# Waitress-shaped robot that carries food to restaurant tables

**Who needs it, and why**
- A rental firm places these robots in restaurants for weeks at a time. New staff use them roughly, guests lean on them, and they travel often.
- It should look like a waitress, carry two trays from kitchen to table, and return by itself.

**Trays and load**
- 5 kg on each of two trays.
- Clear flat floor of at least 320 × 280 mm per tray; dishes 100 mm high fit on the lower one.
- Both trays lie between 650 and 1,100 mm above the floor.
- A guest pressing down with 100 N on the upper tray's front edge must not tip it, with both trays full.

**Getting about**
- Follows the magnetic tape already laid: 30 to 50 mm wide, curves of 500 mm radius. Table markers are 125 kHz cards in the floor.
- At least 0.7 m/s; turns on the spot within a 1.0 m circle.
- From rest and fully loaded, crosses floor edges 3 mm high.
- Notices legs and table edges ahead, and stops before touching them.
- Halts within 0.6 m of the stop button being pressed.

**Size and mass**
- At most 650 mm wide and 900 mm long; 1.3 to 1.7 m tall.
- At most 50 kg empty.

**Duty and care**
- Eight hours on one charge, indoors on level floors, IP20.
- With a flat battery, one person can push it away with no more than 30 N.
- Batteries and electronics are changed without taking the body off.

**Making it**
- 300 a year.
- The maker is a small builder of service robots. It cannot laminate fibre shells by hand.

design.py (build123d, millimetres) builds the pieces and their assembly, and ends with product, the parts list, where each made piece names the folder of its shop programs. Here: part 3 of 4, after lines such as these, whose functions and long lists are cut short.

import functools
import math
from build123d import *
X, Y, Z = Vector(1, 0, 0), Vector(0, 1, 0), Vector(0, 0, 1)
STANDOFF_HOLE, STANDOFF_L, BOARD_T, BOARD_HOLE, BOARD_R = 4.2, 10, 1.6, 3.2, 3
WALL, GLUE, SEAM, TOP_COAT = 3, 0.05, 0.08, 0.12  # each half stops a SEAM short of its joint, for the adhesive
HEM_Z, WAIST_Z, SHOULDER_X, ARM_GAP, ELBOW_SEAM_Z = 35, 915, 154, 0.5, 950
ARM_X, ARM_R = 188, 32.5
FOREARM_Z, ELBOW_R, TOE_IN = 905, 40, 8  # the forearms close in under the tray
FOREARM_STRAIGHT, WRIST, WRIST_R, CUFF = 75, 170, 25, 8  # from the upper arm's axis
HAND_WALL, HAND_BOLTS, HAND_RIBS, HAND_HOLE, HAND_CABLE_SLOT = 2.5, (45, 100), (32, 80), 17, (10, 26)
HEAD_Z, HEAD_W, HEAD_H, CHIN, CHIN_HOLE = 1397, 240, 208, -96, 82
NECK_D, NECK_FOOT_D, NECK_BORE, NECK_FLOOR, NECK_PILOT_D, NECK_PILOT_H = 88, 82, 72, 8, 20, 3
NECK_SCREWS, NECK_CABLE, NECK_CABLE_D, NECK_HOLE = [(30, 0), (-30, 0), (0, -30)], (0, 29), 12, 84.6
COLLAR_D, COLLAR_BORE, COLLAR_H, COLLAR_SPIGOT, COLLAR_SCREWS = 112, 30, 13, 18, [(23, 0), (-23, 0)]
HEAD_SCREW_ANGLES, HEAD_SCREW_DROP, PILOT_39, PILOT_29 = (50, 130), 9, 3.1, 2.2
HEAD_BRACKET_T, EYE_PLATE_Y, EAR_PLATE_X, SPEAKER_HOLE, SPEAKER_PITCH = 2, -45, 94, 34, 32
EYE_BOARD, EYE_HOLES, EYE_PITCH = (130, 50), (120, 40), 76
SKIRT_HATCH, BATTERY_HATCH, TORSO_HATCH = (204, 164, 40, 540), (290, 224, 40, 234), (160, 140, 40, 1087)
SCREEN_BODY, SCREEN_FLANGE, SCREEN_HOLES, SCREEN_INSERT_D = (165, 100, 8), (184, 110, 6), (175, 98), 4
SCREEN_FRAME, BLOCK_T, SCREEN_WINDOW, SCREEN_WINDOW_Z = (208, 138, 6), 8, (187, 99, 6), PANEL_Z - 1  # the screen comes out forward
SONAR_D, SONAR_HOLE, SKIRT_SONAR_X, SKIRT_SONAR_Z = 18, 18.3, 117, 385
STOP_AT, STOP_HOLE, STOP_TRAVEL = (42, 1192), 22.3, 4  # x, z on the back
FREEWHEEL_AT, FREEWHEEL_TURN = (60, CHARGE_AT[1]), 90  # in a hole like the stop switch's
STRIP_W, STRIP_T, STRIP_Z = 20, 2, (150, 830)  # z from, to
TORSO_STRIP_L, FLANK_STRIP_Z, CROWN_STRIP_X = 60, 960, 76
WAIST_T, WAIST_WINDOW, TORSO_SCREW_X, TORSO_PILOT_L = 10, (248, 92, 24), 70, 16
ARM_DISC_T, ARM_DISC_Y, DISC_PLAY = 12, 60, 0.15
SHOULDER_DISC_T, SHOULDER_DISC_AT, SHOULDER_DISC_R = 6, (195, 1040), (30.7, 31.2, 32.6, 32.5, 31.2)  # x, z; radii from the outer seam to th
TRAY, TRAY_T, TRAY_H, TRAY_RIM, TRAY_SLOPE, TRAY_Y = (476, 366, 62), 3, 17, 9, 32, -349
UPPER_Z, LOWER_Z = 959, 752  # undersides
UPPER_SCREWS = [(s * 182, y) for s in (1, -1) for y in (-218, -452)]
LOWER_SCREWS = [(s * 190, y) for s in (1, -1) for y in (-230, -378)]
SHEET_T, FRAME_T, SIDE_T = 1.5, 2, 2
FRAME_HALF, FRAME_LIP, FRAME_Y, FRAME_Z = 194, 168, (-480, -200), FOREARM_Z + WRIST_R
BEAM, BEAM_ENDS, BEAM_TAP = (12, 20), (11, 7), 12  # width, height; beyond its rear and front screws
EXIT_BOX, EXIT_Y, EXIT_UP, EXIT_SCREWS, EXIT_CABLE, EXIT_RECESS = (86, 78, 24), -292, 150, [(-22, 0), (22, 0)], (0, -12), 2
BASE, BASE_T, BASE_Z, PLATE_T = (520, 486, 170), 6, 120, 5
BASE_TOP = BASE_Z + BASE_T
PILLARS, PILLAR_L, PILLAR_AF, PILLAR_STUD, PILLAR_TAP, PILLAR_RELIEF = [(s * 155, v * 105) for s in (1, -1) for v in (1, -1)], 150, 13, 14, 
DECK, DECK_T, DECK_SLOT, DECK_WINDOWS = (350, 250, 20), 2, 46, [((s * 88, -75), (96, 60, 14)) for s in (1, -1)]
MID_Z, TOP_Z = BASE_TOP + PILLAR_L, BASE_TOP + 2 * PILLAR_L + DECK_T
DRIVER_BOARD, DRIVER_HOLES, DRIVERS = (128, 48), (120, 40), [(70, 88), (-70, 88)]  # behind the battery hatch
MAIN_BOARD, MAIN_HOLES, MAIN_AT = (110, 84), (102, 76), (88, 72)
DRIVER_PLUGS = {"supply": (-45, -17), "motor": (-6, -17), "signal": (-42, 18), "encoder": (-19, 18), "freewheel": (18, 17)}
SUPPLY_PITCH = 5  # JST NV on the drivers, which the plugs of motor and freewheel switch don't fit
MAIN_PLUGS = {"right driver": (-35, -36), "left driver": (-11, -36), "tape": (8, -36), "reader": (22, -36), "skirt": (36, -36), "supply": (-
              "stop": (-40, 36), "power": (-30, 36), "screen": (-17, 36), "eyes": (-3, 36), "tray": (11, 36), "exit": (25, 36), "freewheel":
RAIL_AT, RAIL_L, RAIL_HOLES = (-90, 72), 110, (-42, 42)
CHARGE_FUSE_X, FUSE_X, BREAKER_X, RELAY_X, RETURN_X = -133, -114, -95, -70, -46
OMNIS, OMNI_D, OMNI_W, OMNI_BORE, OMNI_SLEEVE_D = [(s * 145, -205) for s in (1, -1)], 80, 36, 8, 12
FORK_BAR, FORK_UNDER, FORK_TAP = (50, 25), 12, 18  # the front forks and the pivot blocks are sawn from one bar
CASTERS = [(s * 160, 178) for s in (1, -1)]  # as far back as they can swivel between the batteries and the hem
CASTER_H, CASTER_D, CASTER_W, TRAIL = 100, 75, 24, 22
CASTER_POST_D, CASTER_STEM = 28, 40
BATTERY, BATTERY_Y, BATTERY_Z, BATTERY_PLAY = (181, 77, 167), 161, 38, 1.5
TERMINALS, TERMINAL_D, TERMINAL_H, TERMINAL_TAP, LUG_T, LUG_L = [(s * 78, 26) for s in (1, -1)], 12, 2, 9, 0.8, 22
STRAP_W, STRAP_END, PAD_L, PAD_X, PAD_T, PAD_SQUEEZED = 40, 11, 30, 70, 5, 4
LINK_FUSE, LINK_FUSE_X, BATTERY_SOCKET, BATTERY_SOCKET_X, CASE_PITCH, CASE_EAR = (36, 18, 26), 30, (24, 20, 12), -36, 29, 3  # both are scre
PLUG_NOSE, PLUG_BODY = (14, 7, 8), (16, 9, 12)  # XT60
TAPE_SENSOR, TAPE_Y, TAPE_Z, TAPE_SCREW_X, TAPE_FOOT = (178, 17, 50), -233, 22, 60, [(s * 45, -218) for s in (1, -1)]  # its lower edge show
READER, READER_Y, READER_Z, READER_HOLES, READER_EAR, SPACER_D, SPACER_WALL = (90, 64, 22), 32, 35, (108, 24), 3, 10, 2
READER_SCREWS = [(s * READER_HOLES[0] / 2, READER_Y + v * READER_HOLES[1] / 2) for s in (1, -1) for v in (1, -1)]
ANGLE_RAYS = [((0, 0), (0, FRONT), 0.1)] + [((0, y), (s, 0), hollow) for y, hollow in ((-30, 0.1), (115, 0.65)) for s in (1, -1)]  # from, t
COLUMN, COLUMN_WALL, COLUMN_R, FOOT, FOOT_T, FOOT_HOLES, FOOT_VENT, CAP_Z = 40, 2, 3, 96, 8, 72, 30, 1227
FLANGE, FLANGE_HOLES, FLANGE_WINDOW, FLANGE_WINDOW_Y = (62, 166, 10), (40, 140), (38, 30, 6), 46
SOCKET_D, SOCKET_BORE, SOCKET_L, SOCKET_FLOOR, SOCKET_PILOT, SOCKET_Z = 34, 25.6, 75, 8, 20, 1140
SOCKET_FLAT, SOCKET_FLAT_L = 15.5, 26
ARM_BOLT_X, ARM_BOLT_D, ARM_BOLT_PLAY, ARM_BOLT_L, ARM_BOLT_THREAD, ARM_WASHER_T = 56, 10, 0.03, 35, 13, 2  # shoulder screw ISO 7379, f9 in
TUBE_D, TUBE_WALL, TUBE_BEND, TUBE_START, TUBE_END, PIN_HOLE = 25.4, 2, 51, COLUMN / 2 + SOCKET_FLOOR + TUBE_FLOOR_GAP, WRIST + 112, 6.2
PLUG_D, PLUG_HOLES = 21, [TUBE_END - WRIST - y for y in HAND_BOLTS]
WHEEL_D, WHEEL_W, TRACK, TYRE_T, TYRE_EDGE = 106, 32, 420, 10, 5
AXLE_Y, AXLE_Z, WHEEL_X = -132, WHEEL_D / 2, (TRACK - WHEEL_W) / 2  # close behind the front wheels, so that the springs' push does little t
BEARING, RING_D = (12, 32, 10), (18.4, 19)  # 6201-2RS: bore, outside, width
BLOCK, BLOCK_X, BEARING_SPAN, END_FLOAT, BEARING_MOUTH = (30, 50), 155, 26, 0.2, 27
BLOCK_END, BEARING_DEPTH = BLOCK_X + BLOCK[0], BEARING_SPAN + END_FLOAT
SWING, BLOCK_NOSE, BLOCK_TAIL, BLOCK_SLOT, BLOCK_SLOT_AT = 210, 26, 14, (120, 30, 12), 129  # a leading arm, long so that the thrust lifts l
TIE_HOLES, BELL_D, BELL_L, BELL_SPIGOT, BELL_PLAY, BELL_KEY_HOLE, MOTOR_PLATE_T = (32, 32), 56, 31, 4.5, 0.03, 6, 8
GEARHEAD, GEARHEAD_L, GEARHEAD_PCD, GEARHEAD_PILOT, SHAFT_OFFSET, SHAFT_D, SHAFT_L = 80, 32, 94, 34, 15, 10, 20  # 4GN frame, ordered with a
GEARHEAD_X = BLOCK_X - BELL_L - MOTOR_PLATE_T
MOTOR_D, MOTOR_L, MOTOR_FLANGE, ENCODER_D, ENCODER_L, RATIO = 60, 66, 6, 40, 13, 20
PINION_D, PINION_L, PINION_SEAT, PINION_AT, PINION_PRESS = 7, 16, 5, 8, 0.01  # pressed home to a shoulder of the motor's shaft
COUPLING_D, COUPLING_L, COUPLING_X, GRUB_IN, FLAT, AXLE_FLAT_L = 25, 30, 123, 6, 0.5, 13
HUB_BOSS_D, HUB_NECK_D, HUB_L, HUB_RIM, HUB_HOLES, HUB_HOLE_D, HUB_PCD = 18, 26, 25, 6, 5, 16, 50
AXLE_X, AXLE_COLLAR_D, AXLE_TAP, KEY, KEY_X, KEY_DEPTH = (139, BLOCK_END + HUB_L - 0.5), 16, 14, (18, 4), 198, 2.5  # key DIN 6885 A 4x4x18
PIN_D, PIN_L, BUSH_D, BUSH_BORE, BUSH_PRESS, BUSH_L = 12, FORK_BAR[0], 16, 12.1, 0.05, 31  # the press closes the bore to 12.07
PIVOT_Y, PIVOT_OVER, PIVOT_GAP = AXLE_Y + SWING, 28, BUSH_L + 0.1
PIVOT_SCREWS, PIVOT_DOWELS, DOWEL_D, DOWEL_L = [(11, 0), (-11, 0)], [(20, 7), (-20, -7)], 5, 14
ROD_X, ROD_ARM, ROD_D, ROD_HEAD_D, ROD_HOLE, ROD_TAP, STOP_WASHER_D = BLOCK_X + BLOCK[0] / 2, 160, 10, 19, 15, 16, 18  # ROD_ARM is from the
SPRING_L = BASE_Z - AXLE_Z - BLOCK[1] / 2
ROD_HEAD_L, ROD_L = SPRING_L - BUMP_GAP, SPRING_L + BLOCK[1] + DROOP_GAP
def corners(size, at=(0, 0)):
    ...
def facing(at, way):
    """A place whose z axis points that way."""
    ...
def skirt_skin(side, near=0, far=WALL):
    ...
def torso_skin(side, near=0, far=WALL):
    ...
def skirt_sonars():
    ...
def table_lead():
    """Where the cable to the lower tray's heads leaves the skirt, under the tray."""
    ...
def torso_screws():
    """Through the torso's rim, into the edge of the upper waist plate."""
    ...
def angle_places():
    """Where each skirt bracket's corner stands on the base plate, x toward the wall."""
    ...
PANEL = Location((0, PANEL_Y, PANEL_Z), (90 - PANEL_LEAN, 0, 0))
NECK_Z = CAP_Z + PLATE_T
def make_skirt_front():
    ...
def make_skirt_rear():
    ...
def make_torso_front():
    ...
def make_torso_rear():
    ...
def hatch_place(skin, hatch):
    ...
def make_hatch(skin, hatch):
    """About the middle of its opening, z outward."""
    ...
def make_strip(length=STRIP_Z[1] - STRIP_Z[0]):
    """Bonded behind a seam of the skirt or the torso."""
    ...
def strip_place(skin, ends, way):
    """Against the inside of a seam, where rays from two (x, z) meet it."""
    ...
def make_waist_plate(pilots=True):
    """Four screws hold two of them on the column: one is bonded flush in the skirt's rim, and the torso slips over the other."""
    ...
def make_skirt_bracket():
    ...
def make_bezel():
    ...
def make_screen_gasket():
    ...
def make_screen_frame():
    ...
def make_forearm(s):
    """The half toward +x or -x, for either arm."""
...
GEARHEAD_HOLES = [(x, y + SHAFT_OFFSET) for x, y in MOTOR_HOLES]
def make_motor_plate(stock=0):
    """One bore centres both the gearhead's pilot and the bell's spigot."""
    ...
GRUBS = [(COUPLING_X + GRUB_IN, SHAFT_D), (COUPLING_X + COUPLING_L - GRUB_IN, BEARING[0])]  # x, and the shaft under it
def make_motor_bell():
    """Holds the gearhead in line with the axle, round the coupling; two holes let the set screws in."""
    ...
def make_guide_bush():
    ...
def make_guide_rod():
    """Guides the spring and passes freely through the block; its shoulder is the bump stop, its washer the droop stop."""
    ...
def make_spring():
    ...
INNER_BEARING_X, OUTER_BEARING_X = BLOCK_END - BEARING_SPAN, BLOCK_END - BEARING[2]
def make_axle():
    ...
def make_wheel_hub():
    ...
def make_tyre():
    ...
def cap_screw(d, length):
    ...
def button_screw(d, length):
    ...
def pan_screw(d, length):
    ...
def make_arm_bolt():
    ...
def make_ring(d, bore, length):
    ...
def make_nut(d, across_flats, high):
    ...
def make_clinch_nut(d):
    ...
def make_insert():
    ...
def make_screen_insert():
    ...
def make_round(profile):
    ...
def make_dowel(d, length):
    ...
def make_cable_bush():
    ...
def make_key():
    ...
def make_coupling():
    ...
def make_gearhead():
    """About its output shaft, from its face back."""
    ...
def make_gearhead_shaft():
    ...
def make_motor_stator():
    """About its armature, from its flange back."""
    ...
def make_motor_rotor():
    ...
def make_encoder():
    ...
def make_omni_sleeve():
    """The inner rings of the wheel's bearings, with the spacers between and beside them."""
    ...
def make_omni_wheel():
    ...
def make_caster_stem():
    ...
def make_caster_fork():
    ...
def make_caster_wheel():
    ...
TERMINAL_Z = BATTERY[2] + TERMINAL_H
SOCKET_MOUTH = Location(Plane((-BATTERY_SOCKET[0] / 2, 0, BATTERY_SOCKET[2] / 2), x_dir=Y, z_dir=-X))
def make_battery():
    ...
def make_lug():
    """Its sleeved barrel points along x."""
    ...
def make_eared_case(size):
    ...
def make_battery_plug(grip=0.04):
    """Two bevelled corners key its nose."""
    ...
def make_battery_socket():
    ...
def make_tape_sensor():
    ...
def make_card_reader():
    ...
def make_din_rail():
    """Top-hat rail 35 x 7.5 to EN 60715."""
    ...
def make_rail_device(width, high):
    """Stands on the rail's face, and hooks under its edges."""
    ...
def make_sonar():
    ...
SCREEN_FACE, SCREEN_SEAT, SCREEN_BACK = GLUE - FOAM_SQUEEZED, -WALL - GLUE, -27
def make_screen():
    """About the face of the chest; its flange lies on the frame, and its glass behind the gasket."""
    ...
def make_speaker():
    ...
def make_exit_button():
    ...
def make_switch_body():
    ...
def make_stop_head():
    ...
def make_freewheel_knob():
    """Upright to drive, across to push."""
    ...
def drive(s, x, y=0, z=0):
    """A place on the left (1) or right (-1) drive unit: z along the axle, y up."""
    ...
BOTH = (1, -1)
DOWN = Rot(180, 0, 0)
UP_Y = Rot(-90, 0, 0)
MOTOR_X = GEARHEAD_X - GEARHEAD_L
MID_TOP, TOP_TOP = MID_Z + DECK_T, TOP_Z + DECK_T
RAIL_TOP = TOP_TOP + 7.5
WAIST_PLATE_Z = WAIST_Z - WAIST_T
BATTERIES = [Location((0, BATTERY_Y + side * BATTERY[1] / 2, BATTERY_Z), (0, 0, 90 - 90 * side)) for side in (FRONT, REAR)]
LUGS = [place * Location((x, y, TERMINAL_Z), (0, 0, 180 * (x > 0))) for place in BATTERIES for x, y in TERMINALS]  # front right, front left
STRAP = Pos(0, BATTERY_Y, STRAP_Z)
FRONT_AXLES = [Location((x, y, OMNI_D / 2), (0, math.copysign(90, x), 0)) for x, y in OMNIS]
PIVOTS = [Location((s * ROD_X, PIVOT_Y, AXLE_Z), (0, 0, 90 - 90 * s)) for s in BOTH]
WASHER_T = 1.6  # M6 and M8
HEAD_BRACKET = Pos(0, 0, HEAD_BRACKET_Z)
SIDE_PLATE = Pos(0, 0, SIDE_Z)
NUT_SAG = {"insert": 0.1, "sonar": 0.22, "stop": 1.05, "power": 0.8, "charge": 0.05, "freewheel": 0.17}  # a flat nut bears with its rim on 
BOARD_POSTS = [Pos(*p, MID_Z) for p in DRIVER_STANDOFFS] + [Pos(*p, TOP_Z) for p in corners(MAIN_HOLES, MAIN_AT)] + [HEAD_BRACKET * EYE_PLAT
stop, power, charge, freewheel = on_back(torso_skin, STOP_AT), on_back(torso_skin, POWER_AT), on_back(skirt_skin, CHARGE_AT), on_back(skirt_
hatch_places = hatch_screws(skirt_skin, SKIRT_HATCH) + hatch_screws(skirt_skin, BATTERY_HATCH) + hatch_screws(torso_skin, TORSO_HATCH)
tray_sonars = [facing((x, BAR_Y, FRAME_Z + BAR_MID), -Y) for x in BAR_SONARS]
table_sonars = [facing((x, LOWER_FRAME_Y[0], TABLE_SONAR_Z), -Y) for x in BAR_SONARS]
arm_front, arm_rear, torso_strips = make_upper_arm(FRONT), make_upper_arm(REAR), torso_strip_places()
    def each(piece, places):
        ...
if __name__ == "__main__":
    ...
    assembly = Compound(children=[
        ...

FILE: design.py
        *each(cap_screw(8, 16), [Pos(*p, BASE_Z) * DOWN for p in PILLARS]),  # Pillar screw
        *each(make_nut(8, 13, 9.2), [Pos(*p, TOP_TOP) for p in PILLARS]),  # Pillar nut
        Pos(0, 0, MID_Z) * make_middle_deck(),  # Middle deck-1
        Pos(0, 0, TOP_Z) * make_top_deck(),  # Top deck-1
        *each(make_caster_post(), [Pos(*p, CASTER_H) for p in CASTERS]),  # Caster post
        *each(make_nut(10, 16, 11.4), [Pos(*p, BASE_TOP) for p in CASTERS]),  # Caster nut
        *each(make_caster_stem(), [Pos(*p, CASTER_H) for p in CASTERS]),  # Caster stem
        *each(make_caster_fork(), [Pos(*p, CASTER_H) for p in CASTERS]),  # Caster fork
        *each(make_caster_wheel(), [facing((x, y + TRAIL, CASTER_D / 2), X) for x, y in CASTERS]),  # Caster wheel
        *each(make_front_fork(), [Pos(*p, OMNI_D / 2) for p in OMNIS]),  # Front fork
        *each(cap_screw(8, 20), [Pos(*p, BASE_TOP) for p in FRONT_FORK_HOLES]),  # Fork screw
        *each(make_omni_sleeve(), FRONT_AXLES),  # Omni sleeve
        *each(make_omni_wheel(), FRONT_AXLES),  # Omni wheel
        *each(cap_screw(8, 60), [p * Pos(0, 0, FORK_BAR[0] / 2) for p in FRONT_AXLES]),  # Front axle bolt
        *each(make_nut(8, 13, 9.2), [p * DOWN * Pos(0, 0, FORK_BAR[0] / 2) for p in FRONT_AXLES]),  # Front axle nut
        *each(make_pivot_block(), PIVOTS),  # Pivot block
        *each(make_dowel(DOWEL_D, DOWEL_L), [Pos(*p, BASE_TOP - DOWEL_L) for p in DOWEL_HOLES]),  # Pivot dowel
        *each(cap_screw(8, 20), [Pos(*p, BASE_TOP) for p in PIVOT_HOLES]),  # Pivot screw
        *each(make_dowel(PIN_D, PIN_L), [drive(s, ROD_X - PIN_L / 2, s * SWING) for s in BOTH]),  # Pivot pin
        *each(make_round([(2, -6), (2, 0)]), [p * Pos(PIVOT_GRUB_X, 0, -FORK_UNDER) * DOWN for p in PIVOTS]),  # Pin screw
        *each(make_guide_rod(), [Pos(*p, BASE_Z - ROD_L) for p in ROD_HOLES]),  # Guide rod
        *each(cap_screw(6, 16), [Pos(*p, BASE_TOP) for p in ROD_HOLES]),  # Rod screw
        *each(make_ring(STOP_WASHER_D, 6.4, WASHER_T), [Pos(*p, BASE_Z - ROD_L - WASHER_T) for p in ROD_HOLES]),  # Stop washer
        *each(button_screw(6, 12), [Pos(*p, BASE_Z - ROD_L - WASHER_T) * DOWN for p in ROD_HOLES]),  # Stop screw
        *each(make_spring(), [Pos(*p, BASE_Z - SPRING_L) for p in ROD_HOLES]),  # Spring
        *each(make_guide_bush(), [drive(s, ROD_X - BUSH_L / 2, s * SWING) for s in BOTH]),  # Guide bush
        *each(make_bearing_block(), [drive(s, BLOCK_X) * Rot(0, 0, 90 - 90 * s) for s in BOTH]),  # Bearing block
        *each(make_bearing_cap(), [drive(s, BLOCK_END) for s in BOTH]),  # Bearing cap
        *each(make_ring(BEARING[1], RING_D[1], BEARING[2]), [drive(s, x) for s in BOTH for x in (INNER_BEARING_X, OUTER_BEARING_X)]),  # Bearing outer ring
        *each(make_ring(RING_D[0], BEARING[0], BEARING[2]), [drive(s, x) for s in BOTH for x in (INNER_BEARING_X, OUTER_BEARING_X)]),  # Bearing inner ring
        *each(make_axle(), [drive(s, AXLE_X[0]) for s in BOTH]),  # Axle
        *each(make_key(), [drive(s, KEY_X, 0, BEARING[0] / 2 - KEY_DEPTH) for s in BOTH]),  # Key

        *each(make_wheel_hub(), [drive(s, BLOCK_END) for s in BOTH]),  # Wheel hub
        *each(make_tyre(), [drive(s, BLOCK_END) for s in BOTH]),  # Tyre
        *each(make_ring(20, 5.3, 1.5), [drive(s, BLOCK_END + HUB_L) for s in BOTH]),  # Wheel washer
        *each(cap_screw(5, 12), [drive(s, BLOCK_END + HUB_L + 1.5) for s in BOTH]),  # Wheel screw
        *each(make_coupling(), [drive(s, COUPLING_X) for s in BOTH]),  # Coupling
        *each(make_round([(2, -6), (2, 0)]), [drive(s, x, 0, d / 2 - FLAT + 6) * UP_Y for s in BOTH for x, d in GRUBS]),  # Set screw
        *each(make_motor_bell(), [drive(s, BLOCK_X - BELL_L) for s in BOTH]),  # Motor bell
        *each(cap_screw(5, 70), [drive(s, BLOCK_END + DECK_T, *p) for s in BOTH for p in corners(TIE_HOLES)]),  # Tie screw
        *each(make_motor_plate(), [drive(s, GEARHEAD_X) for s in BOTH]),  # Motor plate
        *each(button_screw(5, 16), [drive(s, GEARHEAD_X + MOTOR_PLATE_T, *p) for s in BOTH for p in GEARHEAD_HOLES]),  # Gearhead screw
        *each(make_gearhead(), [drive(s, GEARHEAD_X) for s in BOTH]),  # Gearhead
        *each(make_gearhead_shaft(), [drive(s, GEARHEAD_X) for s in BOTH]),  # Gearhead shaft
        *each(make_motor_stator(), [drive(s, MOTOR_X, 0, SHAFT_OFFSET) for s in BOTH]),  # Motor stator
        *each(make_motor_rotor(), [drive(s, MOTOR_X, 0, SHAFT_OFFSET) for s in BOTH]),  # Motor rotor
        *each(make_ring(PINION_D, PINION_SEAT - PINION_PRESS, PINION_L), [drive(s, MOTOR_X + PINION_AT, 0, SHAFT_OFFSET) for s in BOTH]),  # Gearhead pinion
        *each(cap_screw(5, 16), [drive(s, MOTOR_X - MOTOR_FLANGE, *p) * DOWN for s in BOTH for p in GEARHEAD_HOLES]),  # Motor screw
        *each(make_encoder(), [drive(s, MOTOR_X - MOTOR_L, 0, SHAFT_OFFSET) for s in BOTH]),  # Encoder
        Pos(0, TAPE_Y, BASE_Z) * make_tape_bracket(),  # Tape bracket-1
        *each(cap_screw(6, 16), [Pos(*p, BASE_Z - DECK_T) * DOWN for p in TAPE_FOOT]),  # Tape bracket screw
        *each(make_clinch_nut(6), [Pos(*p, BASE_Z) * DOWN for p in BATTERY_TRAY_SCREWS + STRAP_SCREWS] + [Pos(*p, BASE_TOP) for p in TAPE_FOOT]),  # Base nut
        Pos(0, TAPE_Y - DECK_T, TAPE_Z) * make_tape_sensor(),  # Tape sensor-1
        *each(button_screw(4, 10), [facing((s * TAPE_SCREW_X, TAPE_Y, TAPE_SCREW_Z), Y) for s in BOTH]),  # Tape sensor screw
        Pos(0, READER_Y, READER_Z) * make_card_reader(),  # Card reader-1
        *each(make_reader_spacer(), [Pos(*p, BASE_Z - SPACER_L) for p in READER_SCREWS]),  # Reader spacer
        *each(cap_screw(4, 75), [Pos(*p, BASE_Z - SPACER_L - READER_EAR) * DOWN for p in READER_SCREWS]),  # Reader screw
        Pos(0, BATTERY_Y, WELL_Z) * make_battery_tray(),  # Battery tray-1
        *each(cap_screw(6, 16), [Pos(*p, STRAP_Z) for p in BATTERY_TRAY_SCREWS]),  # Battery tray screw
        *each(make_battery(), BATTERIES),  # Battery
        *each(make_lug(), LUGS),  # Battery lug
        *each(button_screw(5, 8), [p * Pos(0, 0, LUG_T) for p in LUGS]),  # Terminal screw
        STRAP * make_battery_strap(),  # Battery strap-1
        *each(make_battery_pad(), [STRAP * Pos(s * PAD_X, 0, STRAP_H) for s in BOTH]),  # Battery pad
        *each(cap_screw(6, 16), [Pos(*p, STRAP_Z + DECK_T) for p in STRAP_SCREWS]),  # Strap screw
        STRAP * LINK_FUSE_PLACE * make_eared_case(LINK_FUSE),  # Link fuse holder-1
        STRAP * SOCKET_PLACE * make_battery_socket(),  # Battery socket-1
        STRAP * SOCKET_PLACE * SOCKET_MOUTH * make_battery_plug(),  # Battery plug-1
        *each(pan_screw(3, 6), [STRAP * p * Pos(0, 0, CASE_EAR) for p in STRAP_TAPS]),  # Holder screw
        *each(make_ring(STANDOFF_HOLE, 3, STANDOFF_L), BOARD_POSTS),  # Standoff
        *each(pan_screw(3, 6), [p * Pos(0, 0, STANDOFF_L + BOARD_T) for p in BOARD_POSTS]),  # Board screw
        *each(make_board(DRIVER_BOARD, DRIVER_HOLES), [Pos(*p, MID_Z + STANDOFF_L) for p in DRIVERS]),  # Driver board
        Pos(*MAIN_AT, TOP_Z + STANDOFF_L) * make_board(MAIN_BOARD, MAIN_HOLES),  # Main board-1
        Pos(*RAIL_AT, TOP_TOP) * make_din_rail(),  # DIN rail-1
        *each(button_screw(4, 10), [Pos(*p, TOP_TOP + 1) for p in RAIL_SCREWS]),  # Rail screw
        *each(make_nut(4, 7, 5), [Pos(*p, TOP_Z) * DOWN for p in RAIL_SCREWS]),  # Rail nut
        Pos(CHARGE_FUSE_X, RAIL_AT[1], RAIL_TOP) * make_rail_device(17.5, 54),  # Charge fuse holder-1
        Pos(RETURN_X, RAIL_AT[1], RAIL_TOP) * make_rail_device(17.5, 46),  # Return block-1
        Pos(FUSE_X, RAIL_AT[1], RAIL_TOP) * make_rail_device(17.5, 54),  # Fuse holder-1
        Pos(BREAKER_X, RAIL_AT[1], RAIL_TOP) * make_rail_device(17.5, 66),  # Breaker-1
        Pos(RELAY_X, RAIL_AT[1], RAIL_TOP) * make_rail_device(27, 62),  # Relay-1
        Pos(0, 0, COLUMN_Z) * make_column(),  # Column-1
        Pos(0, 0, BASE_TOP) * make_column_foot(),  # Column foot-1
        *each(cap_screw(8, 16), [Pos(*p, BASE_Z) * DOWN for p in corners((FOOT_HOLES, FOOT_HOLES))]),  # Foot screw
        *each(make_column_flange(), [Pos(0, 0, z - PLATE_T) for z in (TOP_Z, WAIST_PLATE_Z)]),  # Column flange
        *each(cap_screw(5, 8), [Pos(*p, TOP_TOP) for p in corners(FLANGE_HOLES)]),  # Deck screw
        Pos(0, 0, CAP_Z) * make_column_cap(),  # Column cap-1
        *each(make_arm_socket(), [Location((s * COLUMN / 2, 0, SOCKET_Z), (0, s * 90, 0)) for s in BOTH]),  # Arm socket
        Location() * make_skirt_front(),  # Skirt front-1
        Location() * make_skirt_rear(),  # Skirt rear-1
        *each(make_strip(), [strip_place(skirt_skin, [(0, z) for z in STRIP_Z], X * s) for s in BOTH]),  # Skirt strip
        *each(make_skirt_bracket(), angle_places()),  # Skirt bracket
        *each(make_clinch_nut(6), [p * Pos(0, 0, BASE_T + DECK_T) for p in skirt_screws()]),  # Skirt nut
        *each(make_ring(12, 6.4, WASHER_T), [p * DOWN for p in skirt_screws()]),  # Skirt washer
        *each(cap_screw(6, 16), [p * Pos(0, 0, -WASHER_T) * DOWN for p in skirt_screws()]),  # Skirt screw
        *each(make_sonar(), skirt_sonars()),  # Skirt sonar
        *each(make_ring(23, SONAR_D, 3), [p * Pos(0, 0, -WALL - NUT_SAG["sonar"]) * DOWN for p in skirt_sonars()] + [p * Pos(0, 0, -SHEET_T) * DOWN for p in tray_sonars] + [p * Pos(0, 0, -FRAME_T) * DOWN for p in table_sonars]),  # Sonar nut
        hatch_place(skirt_skin, SKIRT_HATCH) * make_hatch(skirt_skin, SKIRT_HATCH),  # Skirt hatch-1
        hatch_place(skirt_skin, BATTERY_HATCH) * make_hatch(skirt_skin, BATTERY_HATCH),  # Battery hatch-1
        charge * make_round([(8, -16), (8, 0), (9.5, 0), (9.5, 2), (7.5, 2), (7.5, 8), (6.5, 8), (6.5, 3)]),  # Charge socket-1
        charge * Pos(0, 0, -WALL - NUT_SAG["charge"]) * DOWN * make_nut(16, 19, 3),  # Charge nut-1
        freewheel * make_switch_body(),  # Freewheel switch-1
        freewheel * make_freewheel_knob(),  # Freewheel knob-1
        freewheel * Pos(0, 0, -WALL - NUT_SAG["freewheel"]) * DOWN * make_ring(27, 22, 4),  # Freewheel nut-1
        *each(make_waist_plate(), [Pos(0, 0, z) for z in (WAIST_PLATE_Z, WAIST_Z)]),  # Waist plate
        *each(button_screw(5, 25), [Pos(*p, WAIST_Z + WAIST_T) for p in corners(FLANGE_HOLES)]),  # Waist screw
        Location() * make_torso_front(),  # Torso front-1
        Location() * make_torso_rear(),  # Torso rear-1
        *each(make_strip(TORSO_STRIP_L), torso_strips),  # Torso strip
        *each(pan_screw(2.9, 13), [p * Pos(0, 0, TOP_COAT) for p in torso_screws()]),  # Torso screw
        hatch_place(torso_skin, TORSO_HATCH) * make_hatch(torso_skin, TORSO_HATCH),  # Torso hatch-1
        *each(make_insert(), [p * Pos(0, 0, -WALL - NUT_SAG["insert"]) for p in hatch_places]),  # Hatch insert
        *each(button_screw(4, 10), [p * Pos(0, 0, WALL + TOP_COAT) for p in hatch_places]),  # Hatch screw
        stop * make_switch_body(),  # Stop switch-1
        stop * make_stop_head(),  # Stop button-1
        stop * Pos(0, 0, -WALL - NUT_SAG["stop"]) * DOWN * make_ring(27, 22, 4),  # Stop nut-1
        power * make_round([(9.5, -30), (9.5, 0), (11, 0), (11, 1), (10, 2), (7, 2), (7, 3)]),  # Power switch-1
        power * Pos(0, 0, -WALL - NUT_SAG["power"]) * DOWN * make_ring(23, 19, 3),  # Power nut-1
        PANEL * Pos(0, 0, GLUE) * make_bezel(),  # Bezel-1
        PANEL * Pos(0, 0, SCREEN_SEAT - BLOCK_T) * make_screen_frame(),  # Screen frame-1
        *each(make_screen_insert(), [PANEL * Pos(*p, SCREEN_SEAT) for p in corners(SCREEN_HOLES)]),  # Screen insert
        PANEL * make_screen(),  # Screen-1
        PANEL * Pos(0, 0, SCREEN_FACE) * make_screen_gasket(),  # Screen gasket-1
        *each(button_screw(3, 8), [PANEL * Pos(*p, SCREEN_FACE) for p in corners(SCREEN_HOLES)]),  # Screen screw
        Location() * make_arm_tube(1),  # Left arm tube-1
        Location() * make_arm_tube(-1),  # Right arm tube-1
        *each(make_tube_plug(), [forearm_place(s) * Pos(0, -TUBE_END, 0) * UP_Y for s in BOTH]),  # Tube plug
        *each(make_ring(20, 10.5, ARM_WASHER_T), [arm_bolt(s, SOCKET_FLAT) for s in BOTH]),  # Arm washer
        *each(make_arm_bolt(), [arm_bolt(s, SOCKET_FLAT + ARM_WASHER_T) for s in BOTH]),  # Arm screw
        *each(make_ring(16, 8.4, WASHER_T), [arm_bolt(s, SOCKET_FLAT + ARM_WASHER_T - ARM_BOLT_L) * DOWN for s in BOTH]),  # Arm nut washer
        *each(make_nut(8, 13, 9.2), [arm_bolt(s, SOCKET_FLAT + ARM_WASHER_T - ARM_BOLT_L - WASHER_T) * DOWN for s in BOTH]),  # Arm nut
        *each(arm_front, [Location(), Rot(0, 0, 180)]),  # Upper arm shell A
        *each(arm_rear, [Location(), Rot(0, 0, 180)]),  # Upper arm shell B
        *each(make_forearm(1), [forearm_place(s) for s in BOTH]),  # Forearm shell A
        *each(make_forearm(-1), [forearm_place(s) for s in BOTH]),  # Forearm shell B
        *each(make_arm_disc(), [forearm_place(s) * p for s in BOTH for p in (Pos(0, 0, ELBOW_SEAM_Z - FOREARM_Z - ARM_DISC_T / 2), Pos(0, -ARM_DISC_Y - ARM_DISC_T, 0) * UP_Y)]),  # Arm disc
        *each(make_shoulder_disc(), [Location((s * ARM_X, 0, SHOULDER_DISC_AT[1] + SHOULDER_DISC_T / 2), (0, 90 - 90 * s, 0)) for s in BOTH]),  # Shoulder disc
        *each(make_hand_shell(1), [forearm_place(s) * Pos(0, -WRIST, 0) * Rot(0, 90 - 90 * s, 0) for s in BOTH]),  # Hand shell A
        *each(make_hand_shell(-1), [forearm_place(s) * Pos(0, -WRIST, 0) * Rot(0, 90 + 90 * s, 0) for s in BOTH]),  # Hand shell B
        *each(make_riser(), [forearm_place(s) * Pos(0, -WRIST - y, 0) for s in BOTH for y in HAND_BOLTS]),  # Riser
        *each(make_frame_beam(), [forearm_place(s) * Pos(0, -WRIST, WRIST_R + FRAME_T) for s in BOTH]),  # Frame beam
        *each(button_screw(6, 70), [Pos(p.X, p.Y, FRAME_Z + FRAME_T + BEAM[1]) for s in BOTH for p in hand_bolts(s)]),  # Hand screw
        *each(make_nut(6, 10, 7), [Pos(p - Z * TUBE_D / 2) * DOWN for s in BOTH for p in hand_bolts(s)]),  # Hand nut
        Pos(0, 0, FRAME_Z) * make_upper_frame(),  # Upper frame-1
        *each(make_clinch_nut(4), [Pos(*p, FRAME_Z + FRAME_H - FRAME_T) * DOWN for p in UPPER_SCREWS] + [Pos(*BAR_SCREWS[2], FRAME_Z + FRAME_T)]),  # Frame nut
        Pos(0, 0, FRAME_Z) * make_sensor_bar(),  # Sensor bar-1
        *each(button_screw(4, 12), [Pos(*p, FRAME_Z - SHEET_T) * DOWN for p in BAR_SCREWS]),  # Bar screw
        *each(make_sonar(), tray_sonars + table_sonars),  # Tray sonar
        SIDE_PLATE * make_side_plate(1),  # Left side plate-1
        SIDE_PLATE * make_side_plate(-1),  # Right side plate-1
        SIDE_PLATE * EXIT_PLACE * make_exit_box(),  # Exit box-1
        *each(make_cable_bush(), [Pos(*NECK_CABLE, CAP_Z), SIDE_PLATE * EXIT_PLACE * Pos(*EXIT_CABLE, -SIDE_T), HEAD_BRACKET * EYE_PLATE, table_lead() * DOWN]),  # Cable bush
        SIDE_PLATE * EXIT_PLACE * Pos(0, 0, SHEET_T) * make_exit_button(),  # Exit button-1
        *each(button_screw(4, 10), [SIDE_PLATE * EXIT_PLACE * Pos(*p, -SIDE_T) * DOWN for p in EXIT_SCREWS]),  # Exit screw
        Pos(0, 0, LOWER_Z - FRAME_T) * make_lower_frame(),  # Lower frame-1
        Pos(0, TRAY_Y, UPPER_Z) * make_tray(UPPER_SCREWS, ribbed=True),  # Upper tray-1
        Pos(0, TRAY_Y, LOWER_Z) * make_tray(LOWER_SCREWS),  # Lower tray-1
        *each(button_screw(4, 10), [Pos(*p, UPPER_Z + TRAY_T) for p in UPPER_SCREWS]),  # Upper tray screw
        *each(button_screw(4, 14), [Pos(*p, LOWER_Z + TRAY_T) for p in LOWER_SCREWS]),  # Lower tray screw
        *each(make_nut(4, 7, 5), [Pos(*p, SIDE_Z) * DOWN for p in LOWER_SCREWS]),  # Tray nut
        Pos(0, 0, NECK_Z) * make_neck(),  # Neck-1
        *each(cap_screw(5, 16), [Pos(*p, NECK_Z + NECK_FLOOR) for p in NECK_SCREWS]),  # Neck screw
        Pos(0, 0, HEAD_Z + CHIN) * make_head_collar(),  # Head collar-1
        *each(pan_screw(3.9, 19), head_screws(HEAD_Z + CHIN - HEAD_SCREW_DROP)),  # Head screw
        HEAD_BRACKET * make_head_bracket(),  # Head bracket-1
        *each(pan_screw(3.9, 13), [HEAD_BRACKET * Pos(*p, HEAD_BRACKET_T) for p in COLLAR_SCREWS]),  # Collar screw
        HEAD_BRACKET * EYE_PLATE * Pos(0, 0, STANDOFF_L) * make_board(EYE_BOARD, EYE_HOLES),  # Eye board-1
        *each(make_speaker(), [HEAD_BRACKET * p for p in SPEAKERS]),  # Speaker
        *each(pan_screw(2.9, 6.5), [HEAD_BRACKET * p * Pos(*q, 2) for p in SPEAKERS for q in SPEAKER_SCREWS]),  # Speaker screw
        Pos(0, 0, HEAD_Z) * make_head_front(),  # Head front-1
        Pos(0, 0, HEAD_Z) * make_head_rear(),  # Head rear-1
        Pos(0, 0, HEAD_Z) * make_head_tab(),  # Head tab-1
        *each(pan_screw(2.9, 9.5), [Pos(0, 0, HEAD_Z) * p for p in scalp_screws()]),  # Scalp screw
        Pos(0, 0, HEAD_Z) * make_visor_seat(),  # Visor seat-1
        Pos(0, 0, HEAD_Z) * make_visor(),  # Visor-1
        Location() * make_scarf(),  # Scarf-1
    ])

    def made(material, finish, *names, **more):
        return {name: {"folder": name.lower().replace(" ", "_"), "material": material, "finish": finish, **more} for name in names}

    def bought(name, *names, **more):
        return {piece: {"bought": name, **more} for piece in names}

    def thread(male, d, pitch, start, end):
        return {"male": male, "d": d, "pitch": pitch, "from": list(start), "to": list(end)}

    def copies(name, last, first=1):
        return [f"{name}-{k}" for k in range(first, last + 1)]

    def put(names, way=None, travel=60, **more):
        return {"put": [names] if isinstance(names, str) else names, **({"from": list(way), "travel": travel} if way is not None else {}), **more}

    def normal(place):
        return place.z_axis.direction

    def spot(place, *offset):
        return tuple((place * Pos(*offset)).position)

    def cable(d, colour, *path, start="chassis"):
        """Straight runs between the corners, which are rounded to five diameters where there is room."""
        path = [Vector(p) for p in path]
        legs = [b - a for a, b in zip(path, path[1:])]
        through = [(path[0], legs[0])]
        for k, (before, after) in enumerate(zip(legs, legs[1:])):
            cut = min(5 * d * math.tan(math.radians(before.get_angle(after)) / 2) + 2, before.length * (0.85 if k == 0 else 0.49), after.length * (0.85 if k == len(legs) - 2 else 0.49))
            through += [(path[k + 1] - before.normalized() * cut, before), (path[k + 1] + after.normalized() * cut, after)]
        through.append((path[-1], legs[-1]))
        return {"d": d, "finish": f"{colour} rubber", "through": [[start if k == 0 else "chassis", list(p), list(way.normalized())] for k, (p, way) in enumerate(through)]}

    def main_plug(name, z, pin=0):
        """Up from a socket of the main board; pin is 1 or -1 for a single core."""
        x, y = (a + b for a, b in zip(MAIN_AT, MAIN_PLUGS[name]))
        return [(x, y + 2 * pin, TOP_Z + STANDOFF_L + BOARD_T), (x, y + 2 * pin, z)]

    def driver_plug(s, name, z, pin=0):
        """Down into a socket of a driver board."""
        x, y = (a + b for a, b in zip(DRIVERS[s < 0], DRIVER_PLUGS[name]))
        x += pin * SUPPLY_PITCH / 2
        return [(x, y, z), (x, y, MID_Z + STANDOFF_L + BOARD_T)]

    def terminal(x, side, z):
        """Up from the front or rear terminal of a device on the rail."""
        return [(x, RAIL_AT[1] + 31 * side, RAIL_TOP + 42), (x, RAIL_AT[1] + 31 * side, z)]

    def battery_lead(pole, x, y):
        """From the plug, past the batteries' right side and up through the middle deck."""
        start = spot(battery_plug, -3.6 * pole, 0, PLUG_BODY[2])
        return [start, (x, *start[1:]), (x, y, start[2]), (x, y, MID_Z + 30)]

    def lug_lead(lug, x):
        """Out of a lug, along the battery's top as far as x."""
        start = spot(lug, LUG_L, 0, 2.5)
        return [start, (x, *start[1:])]

    def down_slot(name, z):
        """From a socket in the main board's front row, down through the top deck's slot."""
        path = main_plug(name, 475)
        return [*path, (path[0][0], 4, 475), (path[0][0], 4, z)]

    def into(place, depth, run=25, x=0, y=0):
        """Into the back of a part on a panel."""
        return [spot(place, x, y, -depth - run), spot(place, x, y, -depth)]

    def down_right_arm(off):
        forearm = forearm_place(-1)
        return [(-70 + 2 * off, -30, 1090), (-130, -21, SOCKET_Z + 2 * off), (-ARM_X + off, -21, SOCKET_Z - 10 + 2 * off), spot(forearm, off, -21, 21), spot(forearm, off, -100, 19),
                spot(forearm, off, -WRIST + 20, 16), spot(forearm, off, -WRIST - 12, 16), spot(forearm, off, -WRIST - 22, 33)]

    def up_neck(x, y):
        return [(x, NECK_CABLE[1] + y, 1195), (x, NECK_CABLE[1] + y, 1250), (x, 4 + y, 1282), (x, 4 + y, 1345)]

    def drive_steps(k, s):
        """One drive unit, built on the bench."""
        out, rings = X * s, [[f"Bearing inner ring-{n}", f"Bearing outer ring-{n}"] for n in (2 * k - 1, 2 * k)]
        return [
            {"group": f"axle {k}", "steps": [put(f"Axle-{k}"), put(rings[0], -out, 40), put(rings[1], out, 45)]},
            {"group": f"motor {k}", "steps": [
                # The pinion is pressed on against an anvil on the shaft's tail, before the encoder covers it, so that the motor's bearings take no load
                put([f"Motor stator-{k}", f"Motor rotor-{k}"]), put(f"Gearhead pinion-{k}", out, 30), put(f"Encoder-{k}", -out, 15), put([f"Gearhead-{k}", f"Gearhead shaft-{k}"], out, 30),
                put(copies("Motor screw", 4 * k, 4 * k - 3), -out, 90), put(f"Motor plate-{k}", out, 30), put(copies("Gearhead screw", 4 * k, 4 * k - 3), out, 20)]},
            {"group": f"pivot {k}", "steps": [put(f"Pivot block-{k}"), put(copies("Pivot dowel", 2 * k, 2 * k - 1), Z, 15)]},
            {"group": f"wheel {k}", "steps": [put(f"Wheel hub-{k}"), put(f"Tyre-{k}", in_place="poured")]},  # the rubber is moulded and vulcanised on the hub
            {"group": f"drive {k}", "steps": [
                put(f"Bearing block-{k}"), put(f"Guide bush-{k}", out, 40), put(f"Motor bell-{k}", -out, 15), put(f"@axle {k}", out, 60), put(f"Bearing cap-{k}", out, 40),
                put(f"Coupling-{k}", -out, 40), put(f"@motor {k}", -out, 30),
                put(copies("Tie screw", 4 * k, 4 * k - 3), out, 80), put(copies("Set screw", 2 * k, 2 * k - 1), Z, 30), put(f"Key-{k}", Z, 10),
                put(f"@wheel {k}", out, 40), put(f"Wheel washer-{k}", out, 25), put(f"Wheel screw-{k}", out, 30)]},
        ]

    def arm_steps(k, s, name):
        """The shells close round the tube, on their discs."""
        aside, back = X.rotate(Axis.Z, -s * TOE_IN), Y.rotate(Axis.Z, -s * TOE_IN)
        return {"group": f"arm {k}", "steps": [
            put(f"{name} arm tube-1"), put(f"Tube plug-{k}", -back, sum(PLUG_HOLES) + 10),
            put(f"Shoulder disc-{k}", Y, 50), put(f"Arm disc-{2 * k - 1}", back, 45), put(f"Arm disc-{2 * k}", -Z, 45),
            put(f"Upper arm shell A-{k}", -Y * s, 45), put(f"Upper arm shell B-{k}", Y * s, 45),
            put(f"Hand shell A-{k}", Z * s, 35), put(f"Hand shell B-{k}", -Z * s, 35),
            put(f"Forearm shell A-{k}", aside, 45), put(f"Forearm shell B-{k}", -aside, 45)]}

    WHITE, BLACK_STEEL, ZINC = "white paint", "black paint", "zinc steel"
    MOTOR_NAME = "DC motor 24 V 25 W 3000 rpm, 80 mm flange, with Hall encoder"
    GEARHEAD_NAME = "spur gearbox 20:1, 80 mm flange, 5 N m"
    CASTER_NAME = "swivel castor, 75 mm polyurethane wheel, 22 mm trail, M10 x 40 stem, 50 kg"
    OMNI_NAME = "omni wheel 80 mm, two rows of polyurethane rollers, ball bearings, 8 mm bore, 40 kg"
    FREEWHEEL_NAME = "rotary selector switch 22 mm, two latching positions, three normally closed contacts, 24 V 10 A"
    STOP_NAME = "emergency stop switch 22 mm, push-pull latching, normally closed, 3 A"
    SIDES = [(1, 1, "left"), (2, -1, "right")]
    RAIL_DEVICES = ["Charge fuse holder-1", "Fuse holder-1", "Breaker-1", "Relay-1", "Return block-1"]
    OMNI_NAMES, CASTER_NAMES = ["front left", "front right"], ["rear left", "rear right"]
    exit_place, battery_plug = SIDE_PLATE * EXIT_PLACE, STRAP * SOCKET_PLACE * SOCKET_MOUTH
    BRACKETS = range(1, len(ANGLE_RAYS) + 1)

    product = {
        "name": "Restaurant waiter robot with two trays",
        "yearly": 300,
        "pieces": {
            **made("ABS", WHITE, "Skirt front", "Skirt rear", "Skirt hatch", "Battery hatch", "Torso front", "Torso rear", "Torso hatch", "Head front", "Head rear",
                   "Upper arm shell A", "Upper arm shell B", "Forearm shell A", "Forearm shell B"),

            **made("ABS", "white plastic", "Skirt strip", "Torso strip", "Hand shell A", "Hand shell B", "Waist plate", "Screen frame", "Arm disc", "Shoulder disc", "Head collar", "Head tab", "Upper tray", "Lower tray"),
            **made("ABS", "black plastic", "Visor seat"),
            **made("ABS", "#d3242f paint", "Neck"),
            **made("acrylic", "#0d0b0e plastic", "Visor"),
            **made("acrylic", "white plastic", "Bezel"),
            **made("acetal (POM)", "white plastic", "Reader spacer"),
            **made("aluminium 5052-H32", "#35312c paint", "Sensor bar"),
            **made("aluminium 5052-H32", "aluminium", "Base plate", "Middle deck", "Top deck", "Battery tray", "Left side plate", "Right side plate", "Exit box",
                   "Upper frame", "Lower frame", "Head bracket", "Tape bracket", "Motor plate"),
            **made("aluminium 6061-T6", "aluminium", "Bearing block", "Pivot block", "Front fork", "Wheel hub", "Motor bell", "Caster post", "Riser", "Frame beam", "Tube plug"),
            **made("mild steel S235", BLACK_STEEL, "Column", "Column foot", "Column flange", "Column cap", "Arm socket"),
            **made("mild steel S235", ZINC, "Left arm tube", "Right arm tube"),
            **made("steel DC01", ZINC, "Battery strap", "Skirt bracket", "Bearing cap"),
            **made("free-cutting steel 11SMnPb30", ZINC, "Pillar", threads=[thread(True, 8, 1.25, (0, 0, PILLAR_L + PILLAR_RELIEF[1]), (0, 0, PILLAR_L + PILLAR_STUD)), thread(False, 8, 1.25, (0, 0, 0), (0, 0, PILLAR_TAP))]),
            **made("free-cutting steel 11SMnPb30", ZINC, "Guide rod"),
            **made("steel C45", "steel", "Axle"),
            **made("phosphor bronze", "bronze", "Guide bush"),
            **made("spring steel", "blackened steel", "Spring"),
            **made("rubber NR", "black rubber", "Tyre"),
            **made("FR4", "green", "Main board", "Driver board", "Eye board"),
            **bought("ISO2338 12x50", "Pivot pin"), **bought("ISO2338 5x14", "Pivot dowel"), **bought("ISO7040 M10", "Caster nut"), **bought("ISO7089 M10", "Arm washer"), **bought("ISO7089 M8", "Arm nut washer"),
            **bought("shoulder screw ISO 7379 10 x 35, M8, class 12.9", "Arm screw", material="alloy steel 42CrMo4", finish="blackened steel",
                     threads=[thread(True, 8, 1.25, (0, 0, -ARM_BOLT_L), (0, 0, -ARM_BOLT_L - ARM_BOLT_THREAD))]),
            **bought("ISO4762 M8x16", "Pillar screw", "Foot screw"), **bought("ISO4762 M8x20", "Fork screw", "Pivot screw"), **bought("ISO4762 M8x60", "Front axle bolt"),
            **bought("ISO7040 M8", "Pillar nut", "Front axle nut", "Arm nut"),
            **bought("ISO4762 M6x16", "Rod screw", "Tape bracket screw", "Skirt screw", "Strap screw", "Battery tray screw"), **bought("ISO7089 M6", "Skirt washer"),
            **bought("ISO7380 M6x12", "Stop screw"), **bought("ISO7380 M6x70", "Hand screw"), **bought("ISO7040 M6", "Hand nut"), **bought("CLINCH M6", "Skirt nut", "Base nut"),
            **bought("ISO4762 M5x12", "Wheel screw"), **bought("ISO4762 M5x70", "Tie screw"), **bought("ISO4762 M5x16", "Motor screw", "Neck screw"), **bought("ISO4762 M5x8", "Deck screw"),
            **bought("ISO7380 M5x16", "Gearhead screw"),  # low heads, which the omni wheels' rollers pass
            **bought("ISO7380 M5x25", "Waist screw"), **bought("ISO7380 M5x8", "Terminal screw"), **bought("ISO4762 M4x75", "Reader screw"), **bought("ISO4026 M4x6", "Set screw", "Pin screw"),
            **bought("ISO7380 M4x12", "Bar screw"), **bought("ISO7380 M4x10", "Rail screw", "Tape sensor screw", "Hatch screw", "Exit screw", "Upper tray screw"), **bought("ISO7380 M4x14", "Lower tray screw"),
            **bought("ISO10511 M4", "Tray nut", "Rail nut"), **bought("CLINCH M4", "Frame nut"),
            **bought("knurled brass insert M4 with flange, for plastics", "Hatch insert", material="brass C360", finish="brass", threads=[thread(False, 4, 0.7, (0, 0, WALL - 0.3), (0, 0, -3))]),
            **bought("STANDOFF M3x10", "Standoff"), **bought("ISO7045 M3x6", "Board screw", "Holder screw"), **bought("ISO7380 M3x8", "Screen screw"), **bought("INSERT M3x6", "Screen insert"),
            **bought("TAPPING 2.9x13", "Torso screw"), **bought("TAPPING 2.9x9.5", "Scalp screw"), **bought("TAPPING 2.9x6.5", "Speaker screw"), **bought("TAPPING 3.9x19", "Head screw"), **bought("TAPPING 3.9x13", "Collar screw"),
            **bought("BEARING 6201", "Bearing inner ring", "Bearing outer ring"),
            **bought("wide washer ISO 7093 6.4 x 18 x 1.6", "Stop washer", material="mild steel S235", finish=ZINC),
            **bought("penny washer 5.3 x 20 x 1.5", "Wheel washer", material="mild steel S235", finish=ZINC),
            **bought("parallel key DIN 6885 A 4 x 4 x 18", "Key", material="steel C45", finish="steel"),
            **bought("jaw coupling D25 L30, bores 10 and 12, 5 N m", "Coupling", finish="aluminium", grams=36,
                     threads=[thread(False, 4, 0.7, (0, d / 2, z), (0, COUPLING_D / 2, z)) for z, d in ((GRUB_IN, SHAFT_D), (COUPLING_L - GRUB_IN, BEARING[0]))]),
            **bought(GEARHEAD_NAME, "Gearhead", finish="aluminium", grams=520, threads=[thread(False, 5, 0.8, (*p, 0), (*p, -GEARHEAD_L)) for p in GEARHEAD_HOLES]),
            **bought(GEARHEAD_NAME, "Gearhead shaft", finish="steel", grams=65), **bought(GEARHEAD_NAME, "Gearhead pinion", finish="steel", grams=3),
            **bought(MOTOR_NAME, "Motor stator", finish=BLACK_STEEL, grams=620),
            **bought(MOTOR_NAME, "Motor rotor", finish="copper", grams=330),
            **bought(MOTOR_NAME, "Encoder", finish="black plastic", grams=20),
            **bought(CASTER_NAME, "Caster stem", finish=ZINC, grams=70, threads=[thread(True, 10, 1.5, (0, 0, 0), (0, 0, CASTER_STEM))]),
            **bought(CASTER_NAME, "Caster fork", finish=ZINC, grams=115),
            **bought(CASTER_NAME, "Caster wheel", finish="dark grey plastic", grams=95),
            **bought(OMNI_NAME, "Omni sleeve", finish="steel", grams=18), **bought(OMNI_NAME, "Omni wheel", finish="dark grey plastic", grams=180),
            **bought("sealed lead-acid battery (AGM) 12 V 20 Ah, M5 terminals", "Battery", finish="dark grey plastic", grams=5700,
                     threads=[thread(False, 5, 0.8, (*p, TERMINAL_Z), (*p, TERMINAL_Z - TERMINAL_TAP)) for p in TERMINALS]),
            **bought("insulated ring terminal M5 for 2.5 mm2", "Battery lug", material="copper", finish="zinc steel", grams=2),
            **bought("blade fuse holder with cap and 25 A fuse", "Link fuse holder", finish="black plastic", grams=15),
            **bought("keyed socket XT60 with screw flange, 30 A", "Battery socket", finish="#e3b505 plastic", grams=8),
            **bought("keyed plug XT60, 30 A", "Battery plug", finish="#e3b505 plastic", grams=6),
            **bought("magnetic tape sensor, 16 channels, 10 to 30 V 50 mA, RS-485, IP65", "Tape sensor", finish="aluminium", grams=260,
                     threads=[thread(False, 4, 0.7, (s * TAPE_SCREW_X, 0, TAPE_SCREW_Z - TAPE_Z), (s * TAPE_SCREW_X, -10, TAPE_SCREW_Z - TAPE_Z)) for s in BOTH]),
            **bought("RFID card reader 125 kHz, 24 V 1 W, RS-485", "Card reader", finish="black plastic", grams=130),
            **bought("DIN rail 35 x 7.5 x 110", "DIN rail", material="galvanised steel DX51D", finish=ZINC),
            **bought("DIN rail fuse holder with 10 x 38 fuse 15 A", "Fuse holder", finish="light grey plastic", grams=65),
            **bought("DIN rail fuse holder with 10 x 38 fuse 4 A", "Charge fuse holder", finish="light grey plastic", grams=65),
            **bought("DIN rail distribution block, six ways, 32 A", "Return block", finish="#1f4f9f plastic", grams=40),
            **bought("self-adhesive EPDM foam tape 40 x 5", "Battery pad", material="foam", finish="black rubber"),
            **bought("self-adhesive EPDM foam tape 4 x 3", "Screen gasket", material="foam", finish="black rubber"),
            **bought("DC circuit breaker 10 A, one pole", "Breaker", finish="white plastic", grams=110),
            **bought("power relay on DIN socket, coil 24 V 0.9 W, contact 16 A", "Relay", finish="dark grey plastic", grams=90),
            **bought("ultrasonic sensor M18, 24 V 0.3 W, RS-485", "Skirt sonar", finish="black plastic", grams=12, threads=[thread(True, SONAR_D, 1, (0, 0, 0), (0, 0, -17))]),
            **bought("ultrasonic sensor M18, copper bezel, 24 V 0.3 W, RS-485", "Tray sonar", finish="copper", grams=12, threads=[thread(True, SONAR_D, 1, (0, 0, 0), (0, 0, -17))]),
            **bought("panel nut M18x1", "Sonar nut", finish="black plastic", grams=1, threads=[thread(False, SONAR_D, 1, (0, 0, 0), (0, 0, 3))]),
            **bought("cable grommet for a 26 hole in 6 mm plate", "Grommet", material="rubber", finish="black rubber"),
            **bought("cable bush for a 14 hole", "Cable bush", material="rubber", finish="black rubber"),
            **bought("charging socket GX16, 3 pins, 5 A", "Charge socket", finish="chrome", grams=14, threads=[thread(True, 16, 1, (0, 0, 0), (0, 0, -12))]),
            **bought("panel nut M16x1", "Charge nut", finish="chrome", grams=3, threads=[thread(False, 16, 1, (0, 0, 0), (0, 0, 3))]),
            **bought(STOP_NAME, "Stop switch", finish="#e3b505 plastic", grams=28, threads=[thread(True, 22, 1, (0, 0, 0), (0, 0, -16))]),
            **bought(STOP_NAME, "Stop button", finish="#d3242f plastic", grams=9),
            **bought(FREEWHEEL_NAME, "Freewheel switch", finish="chrome", grams=35, threads=[thread(True, 22, 1, (0, 0, 0), (0, 0, -16))]),
            **bought(FREEWHEEL_NAME, "Freewheel knob", finish="black plastic", grams=5),
            **bought("panel nut M22x1", "Stop nut", "Freewheel nut", finish="black plastic", grams=2, threads=[thread(False, 22, 1, (0, 0, 0), (0, 0, 4))]),
            **bought("latching push-button power switch 19 mm, 24 V 5 A", "Power switch", finish="stainless steel", grams=22, threads=[thread(True, 19, 1, (0, 0, 0), (0, 0, -16))]),
            **bought("panel nut M19x1", "Power nut", finish="chrome", grams=3, threads=[thread(False, 19, 1, (0, 0, 0), (0, 0, 3))]),
            **bought("7 inch touch screen computer with Wi-Fi and audio amplifier, 24 V 7 W", "Screen", finish="#2a3fc4 plastic", grams=420),
            **bought("speaker 40 mm, 4 ohm 3 W", "Speaker", finish="black plastic", grams=32),
            **bought("lit no-touch exit button, 24 V 0.5 W", "Exit button", finish="#1b1a45 plastic", grams=85, threads=[thread(False, 4, 0.7, (*p, 0), (*p, 9)) for p in EXIT_SCREWS]),
            **bought("silk neck scarf 500 x 500", "Scarf", material="fabric", finish="#3462b8 fabric", grams=20),
        },
        "bodies": {
            "chassis": ["Base plate-1"],
            **{f"{side} drive": [f"{name}-{k}" for name in ("Bearing block", "Guide bush", "Bearing cap", "Motor bell", "Motor plate", "Gearhead", "Motor stator", "Encoder")]
               + [c for name, n in (("Bearing outer ring", 2), ("Tie screw", 4), ("Gearhead screw", 4), ("Motor screw", 4)) for c in copies(name, n * k, n * k - n + 1)] for k, _, side in SIDES},
            **{f"{side} wheel": [f"{name}-{k}" for name in ("Axle", "Key", "Wheel hub", "Tyre", "Wheel washer", "Wheel screw", "Coupling", "Gearhead shaft")]
               + [c for name in ("Bearing inner ring", "Set screw") for c in copies(name, 2 * k, 2 * k - 1)] for k, _, side in SIDES},
            **{f"{side} rotor": [f"Motor rotor-{k}", f"Gearhead pinion-{k}"] for k, _, side in SIDES},
            **{f"{name} fork": [f"Caster fork-{k}"] for k, name in enumerate(CASTER_NAMES, 1)},
            **{f"{name} caster": [f"Caster wheel-{k}"] for k, name in enumerate(CASTER_NAMES, 1)},
            **{f"{name} wheel": [f"Omni wheel-{k}"] for k, name in enumerate(OMNI_NAMES, 1)},
            "stop button": ["Stop button-1"],
            "freewheel knob": ["Freewheel knob-1"],
        },
        # Screws are class 8.8, and go into tapped metal with medium thread locker: M8 at 12 N m, M6 at 6
        "joins": [
            *([part, "Column-1", "weld"] for part in ["Column foot-1", "Column cap-1", *copies("Column flange", 2), *copies("Arm socket", 2)]),  # MIG fillets
            *([f"Guide bush-{k}", f"Bearing block-{k}", "press"] for k in (1, 2)),
            *([f"Pivot dowel-{n}", f"Pivot block-{(n + 1) // 2}", "press"] for n in range(1, 5)),
            *([f"Bearing inner ring-{n}", f"Axle-{(n + 1) // 2}", "press"] for n in range(1, 5)),
            *([f"Gearhead pinion-{k}", f"Motor rotor-{k}", "press"] for k in (1, 2)),
            *([f"Tyre-{k}", f"Wheel hub-{k}", "overmould"] for k in (1, 2)),
            *([f"Standoff-{n}", sheet, "press"] for n, sheet in enumerate(["Middle deck-1"] * 8 + ["Top deck-1"] * 4 + ["Head bracket-1"] * 4, 1)),
            *([device, "DIN rail-1", "snap"] for device in RAIL_DEVICES),
            *([f"Skirt nut-{n}", f"Skirt bracket-{n}", "press"] for n in BRACKETS),
            *([nut, "Base plate-1", "press"] for nut in copies("Base nut", len(BASE_NUTS))),
            *([insert, "Screen frame-1", "press"] for insert in copies("Screen insert", 4)),
            ["Battery plug-1", "Battery socket-1", "press"],  # by its contacts
            *([nut, "Upper frame-1", "press"] for nut in copies("Frame nut", 5)),
            *([f"Hatch insert-{n}", "Skirt rear-1" if n <= 8 else "Torso rear-1", "press"] for n in range(1, 13)),
            *([grommet, "Base plate-1", "snap"] for grommet in copies("Grommet", 3)),
            ["Cable bush-1", "Column cap-1", "press"], ["Cable bush-2", "Right side plate-1", "press"], ["Cable bush-3", "Head bracket-1", "press"], ["Cable bush-4", "Skirt front-1", "press"],
            *([pad, "Battery strap-1", "glue"] for pad in copies("Battery pad", 2)), ["Screen gasket-1", "Screen-1", "glue"],  # by their own backing
            ["Bezel-1", "Torso front-1", "glue"], ["Visor-1", "Visor seat-1", "glue"],  # by peelable tape, to get at the screen and the eye board
            # gap-filling elastic adhesive; the brackets are screwed down first, and bonded where the wall meets them
            *([f"Skirt bracket-{n}", "Skirt front-1" if n <= 3 else "Skirt rear-1", "glue"] for n in BRACKETS),
            # methacrylate adhesive
            *([f"{shell} front-1", f"{shell} rear-1", "glue"] for shell in ("Skirt", "Torso")),
            *([strip, f"{shell} {half}-1", "glue"] for shell, n in (("Skirt", 2), ("Torso", 4)) for strip in copies(f"{shell} strip", n) for half in ("front", "rear")),
            *(["Waist plate-1", f"Skirt {half}-1", "glue"] for half in ("front", "rear")),
            ["Head collar-1", "Head front-1", "glue"], ["Head tab-1", "Head front-1", "glue"],
            *([f"{part}-{k}", f"{side.title()} arm tube-1", "glue"] for part in ("Tube plug", "Shoulder disc") for k, _, side in SIDES),
            ["Screen frame-1", "Torso front-1", "glue"], ["Visor seat-1", "Head front-1", "glue"],
            *([f"{shell} A-{k}", f"{shell} B-{k}", "glue"] for shell in ("Upper arm shell", "Forearm shell", "Hand shell") for k in (1, 2)),
            *([f"Hand shell {half}-{k}", f"{side.title()} arm tube-1", "glue"] for half in "AB" for k, _, side in SIDES),
            *([f"Arm disc-{2 * k - n}", f"{shell} {half}-{k}", "glue"] for n, shell in ((1, "Upper arm shell"), (1, "Forearm shell"), (0, "Forearm shell")) for half in "AB" for k in (1, 2)),
            *([f"Shoulder disc-{k}", f"Upper arm shell {half}-{k}", "glue"] for half in "AB" for k in (1, 2)),
            *([f"Arm disc-{2 * k - n}", f"{side.title()} arm tube-1", "glue"] for n in (0, 1) for k, _, side in SIDES),
        ],
        "joints": [
            *({"name": f"{side} suspension", "type": "hinge", "on": "chassis", "moves": f"{side} drive", "at": [s * ROD_X, PIVOT_Y, AXLE_Z], "axis": [-1, 0, 0], "range": [-DROOP, BUMP], "holds_by": "load"} for _, s, side in SIDES),
            *({"name": f"{side} wheel", "type": "hinge", "on": f"{side} drive", "moves": f"{side} wheel", "at": [s * TRACK / 2, AXLE_Y, AXLE_Z], "axis": [1, 0, 0]} for _, s, side in SIDES),
            *({"name": f"{side} rotor", "type": "hinge", "on": f"{side} drive", "moves": f"{side} rotor", "at": [s * MOTOR_X, AXLE_Y, AXLE_Z + SHAFT_OFFSET], "axis": [1, 0, 0]} for _, s, side in SIDES),
            *({"name": f"{name} swivel", "type": "hinge", "on": "chassis", "moves": f"{name} fork", "at": [x, y, CASTER_H], "axis": [0, 0, 1]} for name, (x, y) in zip(CASTER_NAMES, CASTERS)),
            *({"name": f"{name} caster", "type": "hinge", "on": f"{name} fork", "moves": f"{name} caster", "at": [x, y + TRAIL, CASTER_D / 2], "axis": [1, 0, 0]} for name, (x, y) in zip(CASTER_NAMES, CASTERS)),
            *({"name": f"{name} wheel", "type": "hinge", "on": "chassis", "moves": f"{name} wheel", "at": [x, y, OMNI_D / 2], "axis": [1, 0, 0]} for name, (x, y) in zip(OMNI_NAMES, OMNIS)),
            {"name": "freewheel knob", "type": "hinge", "on": "chassis", "moves": "freewheel knob", "at": list(freewheel.position), "axis": list(-normal(freewheel)), "range": [0, FREEWHEEL_TURN],
             "holds_by": ["Freewheel knob-1", "Freewheel switch-1"]},
            {"name": "stop button", "type": "slide", "on": "chassis", "moves": "stop button", "at": list(stop.position), "axis": list(-normal(stop)), "range": [0, STOP_TRAVEL], "holds_by": ["Stop button-1", "Stop switch-1"]},
        ],
        "stops": [
            *({"joint": f"{side} suspension", "at": BUMP, "between": [f"Bearing block-{k}", f"Guide rod-{k}"]} for k, _, side in SIDES),
            *({"joint": f"{side} suspension", "at": -DROOP, "between": [f"Bearing block-{k}", f"Stop washer-{k}"]} for k, _, side in SIDES),
            {"joint": "stop button", "at": STOP_TRAVEL, "between": ["Stop button-1", "Stop switch-1"]},
        ],
        "springs": [{"copy": f"Spring-{n}", "from": ["left drive" if x > 0 else "right drive", [x, y, BASE_Z - SPRING_L]], "to": ["chassis", [x, y, BASE_Z]]} for n, (x, y) in enumerate(ROD_HOLES, 1)],
        "couples": [{"follows": f"{side} rotor", "drive": f"{side} wheel", "ratio": RATIO, "between": [f"Gearhead pinion-{k}", f"Gearhead shaft-{k}"], "unit": True} for k, _, side in SIDES],
        # 150 rpm on a 106 wheel is 0.83 m/s; the driver's current limit sets the peak; it brakes through the drivers at 0.8 m/s2
        # Stopped, switched off or flat, each motor lies across a 15 ohm resistor, which halts the loaded robot in 0.45 m; 2 s later a second relay shorts the motor, and the resistor carries no more
        # The freewheel switch opens both braking circuits, with or without power, so that it can be wheeled away with about 15 N
        "drives": [{"joint": f"{side} wheel", "by": [f"Motor stator-{k}", f"Motor rotor-{k}"], "rated": 1.47, "peak": 2.9, "speed": 900, "brake": False} for k, _, side in SIDES],
        "rolls": {"along": [0, -1, 0], "wheels": [*([f"{side} wheel", f"Tyre-{k}"] for k, _, side in SIDES), *([f"{name} wheel", f"Omni wheel-{k}"] for k, name in enumerate(OMNI_NAMES, 1)),
                                                  *([f"{name} caster", f"Caster wheel-{k}"] for k, name in enumerate(CASTER_NAMES, 1))]},
        "tools": [{"on": tray, "at": [0, TRAY_Y, z + TRAY_T], "payload_kg": 5} for tray, z in (("Upper tray-1", UPPER_Z), ("Lower tray-1", LOWER_Z))],
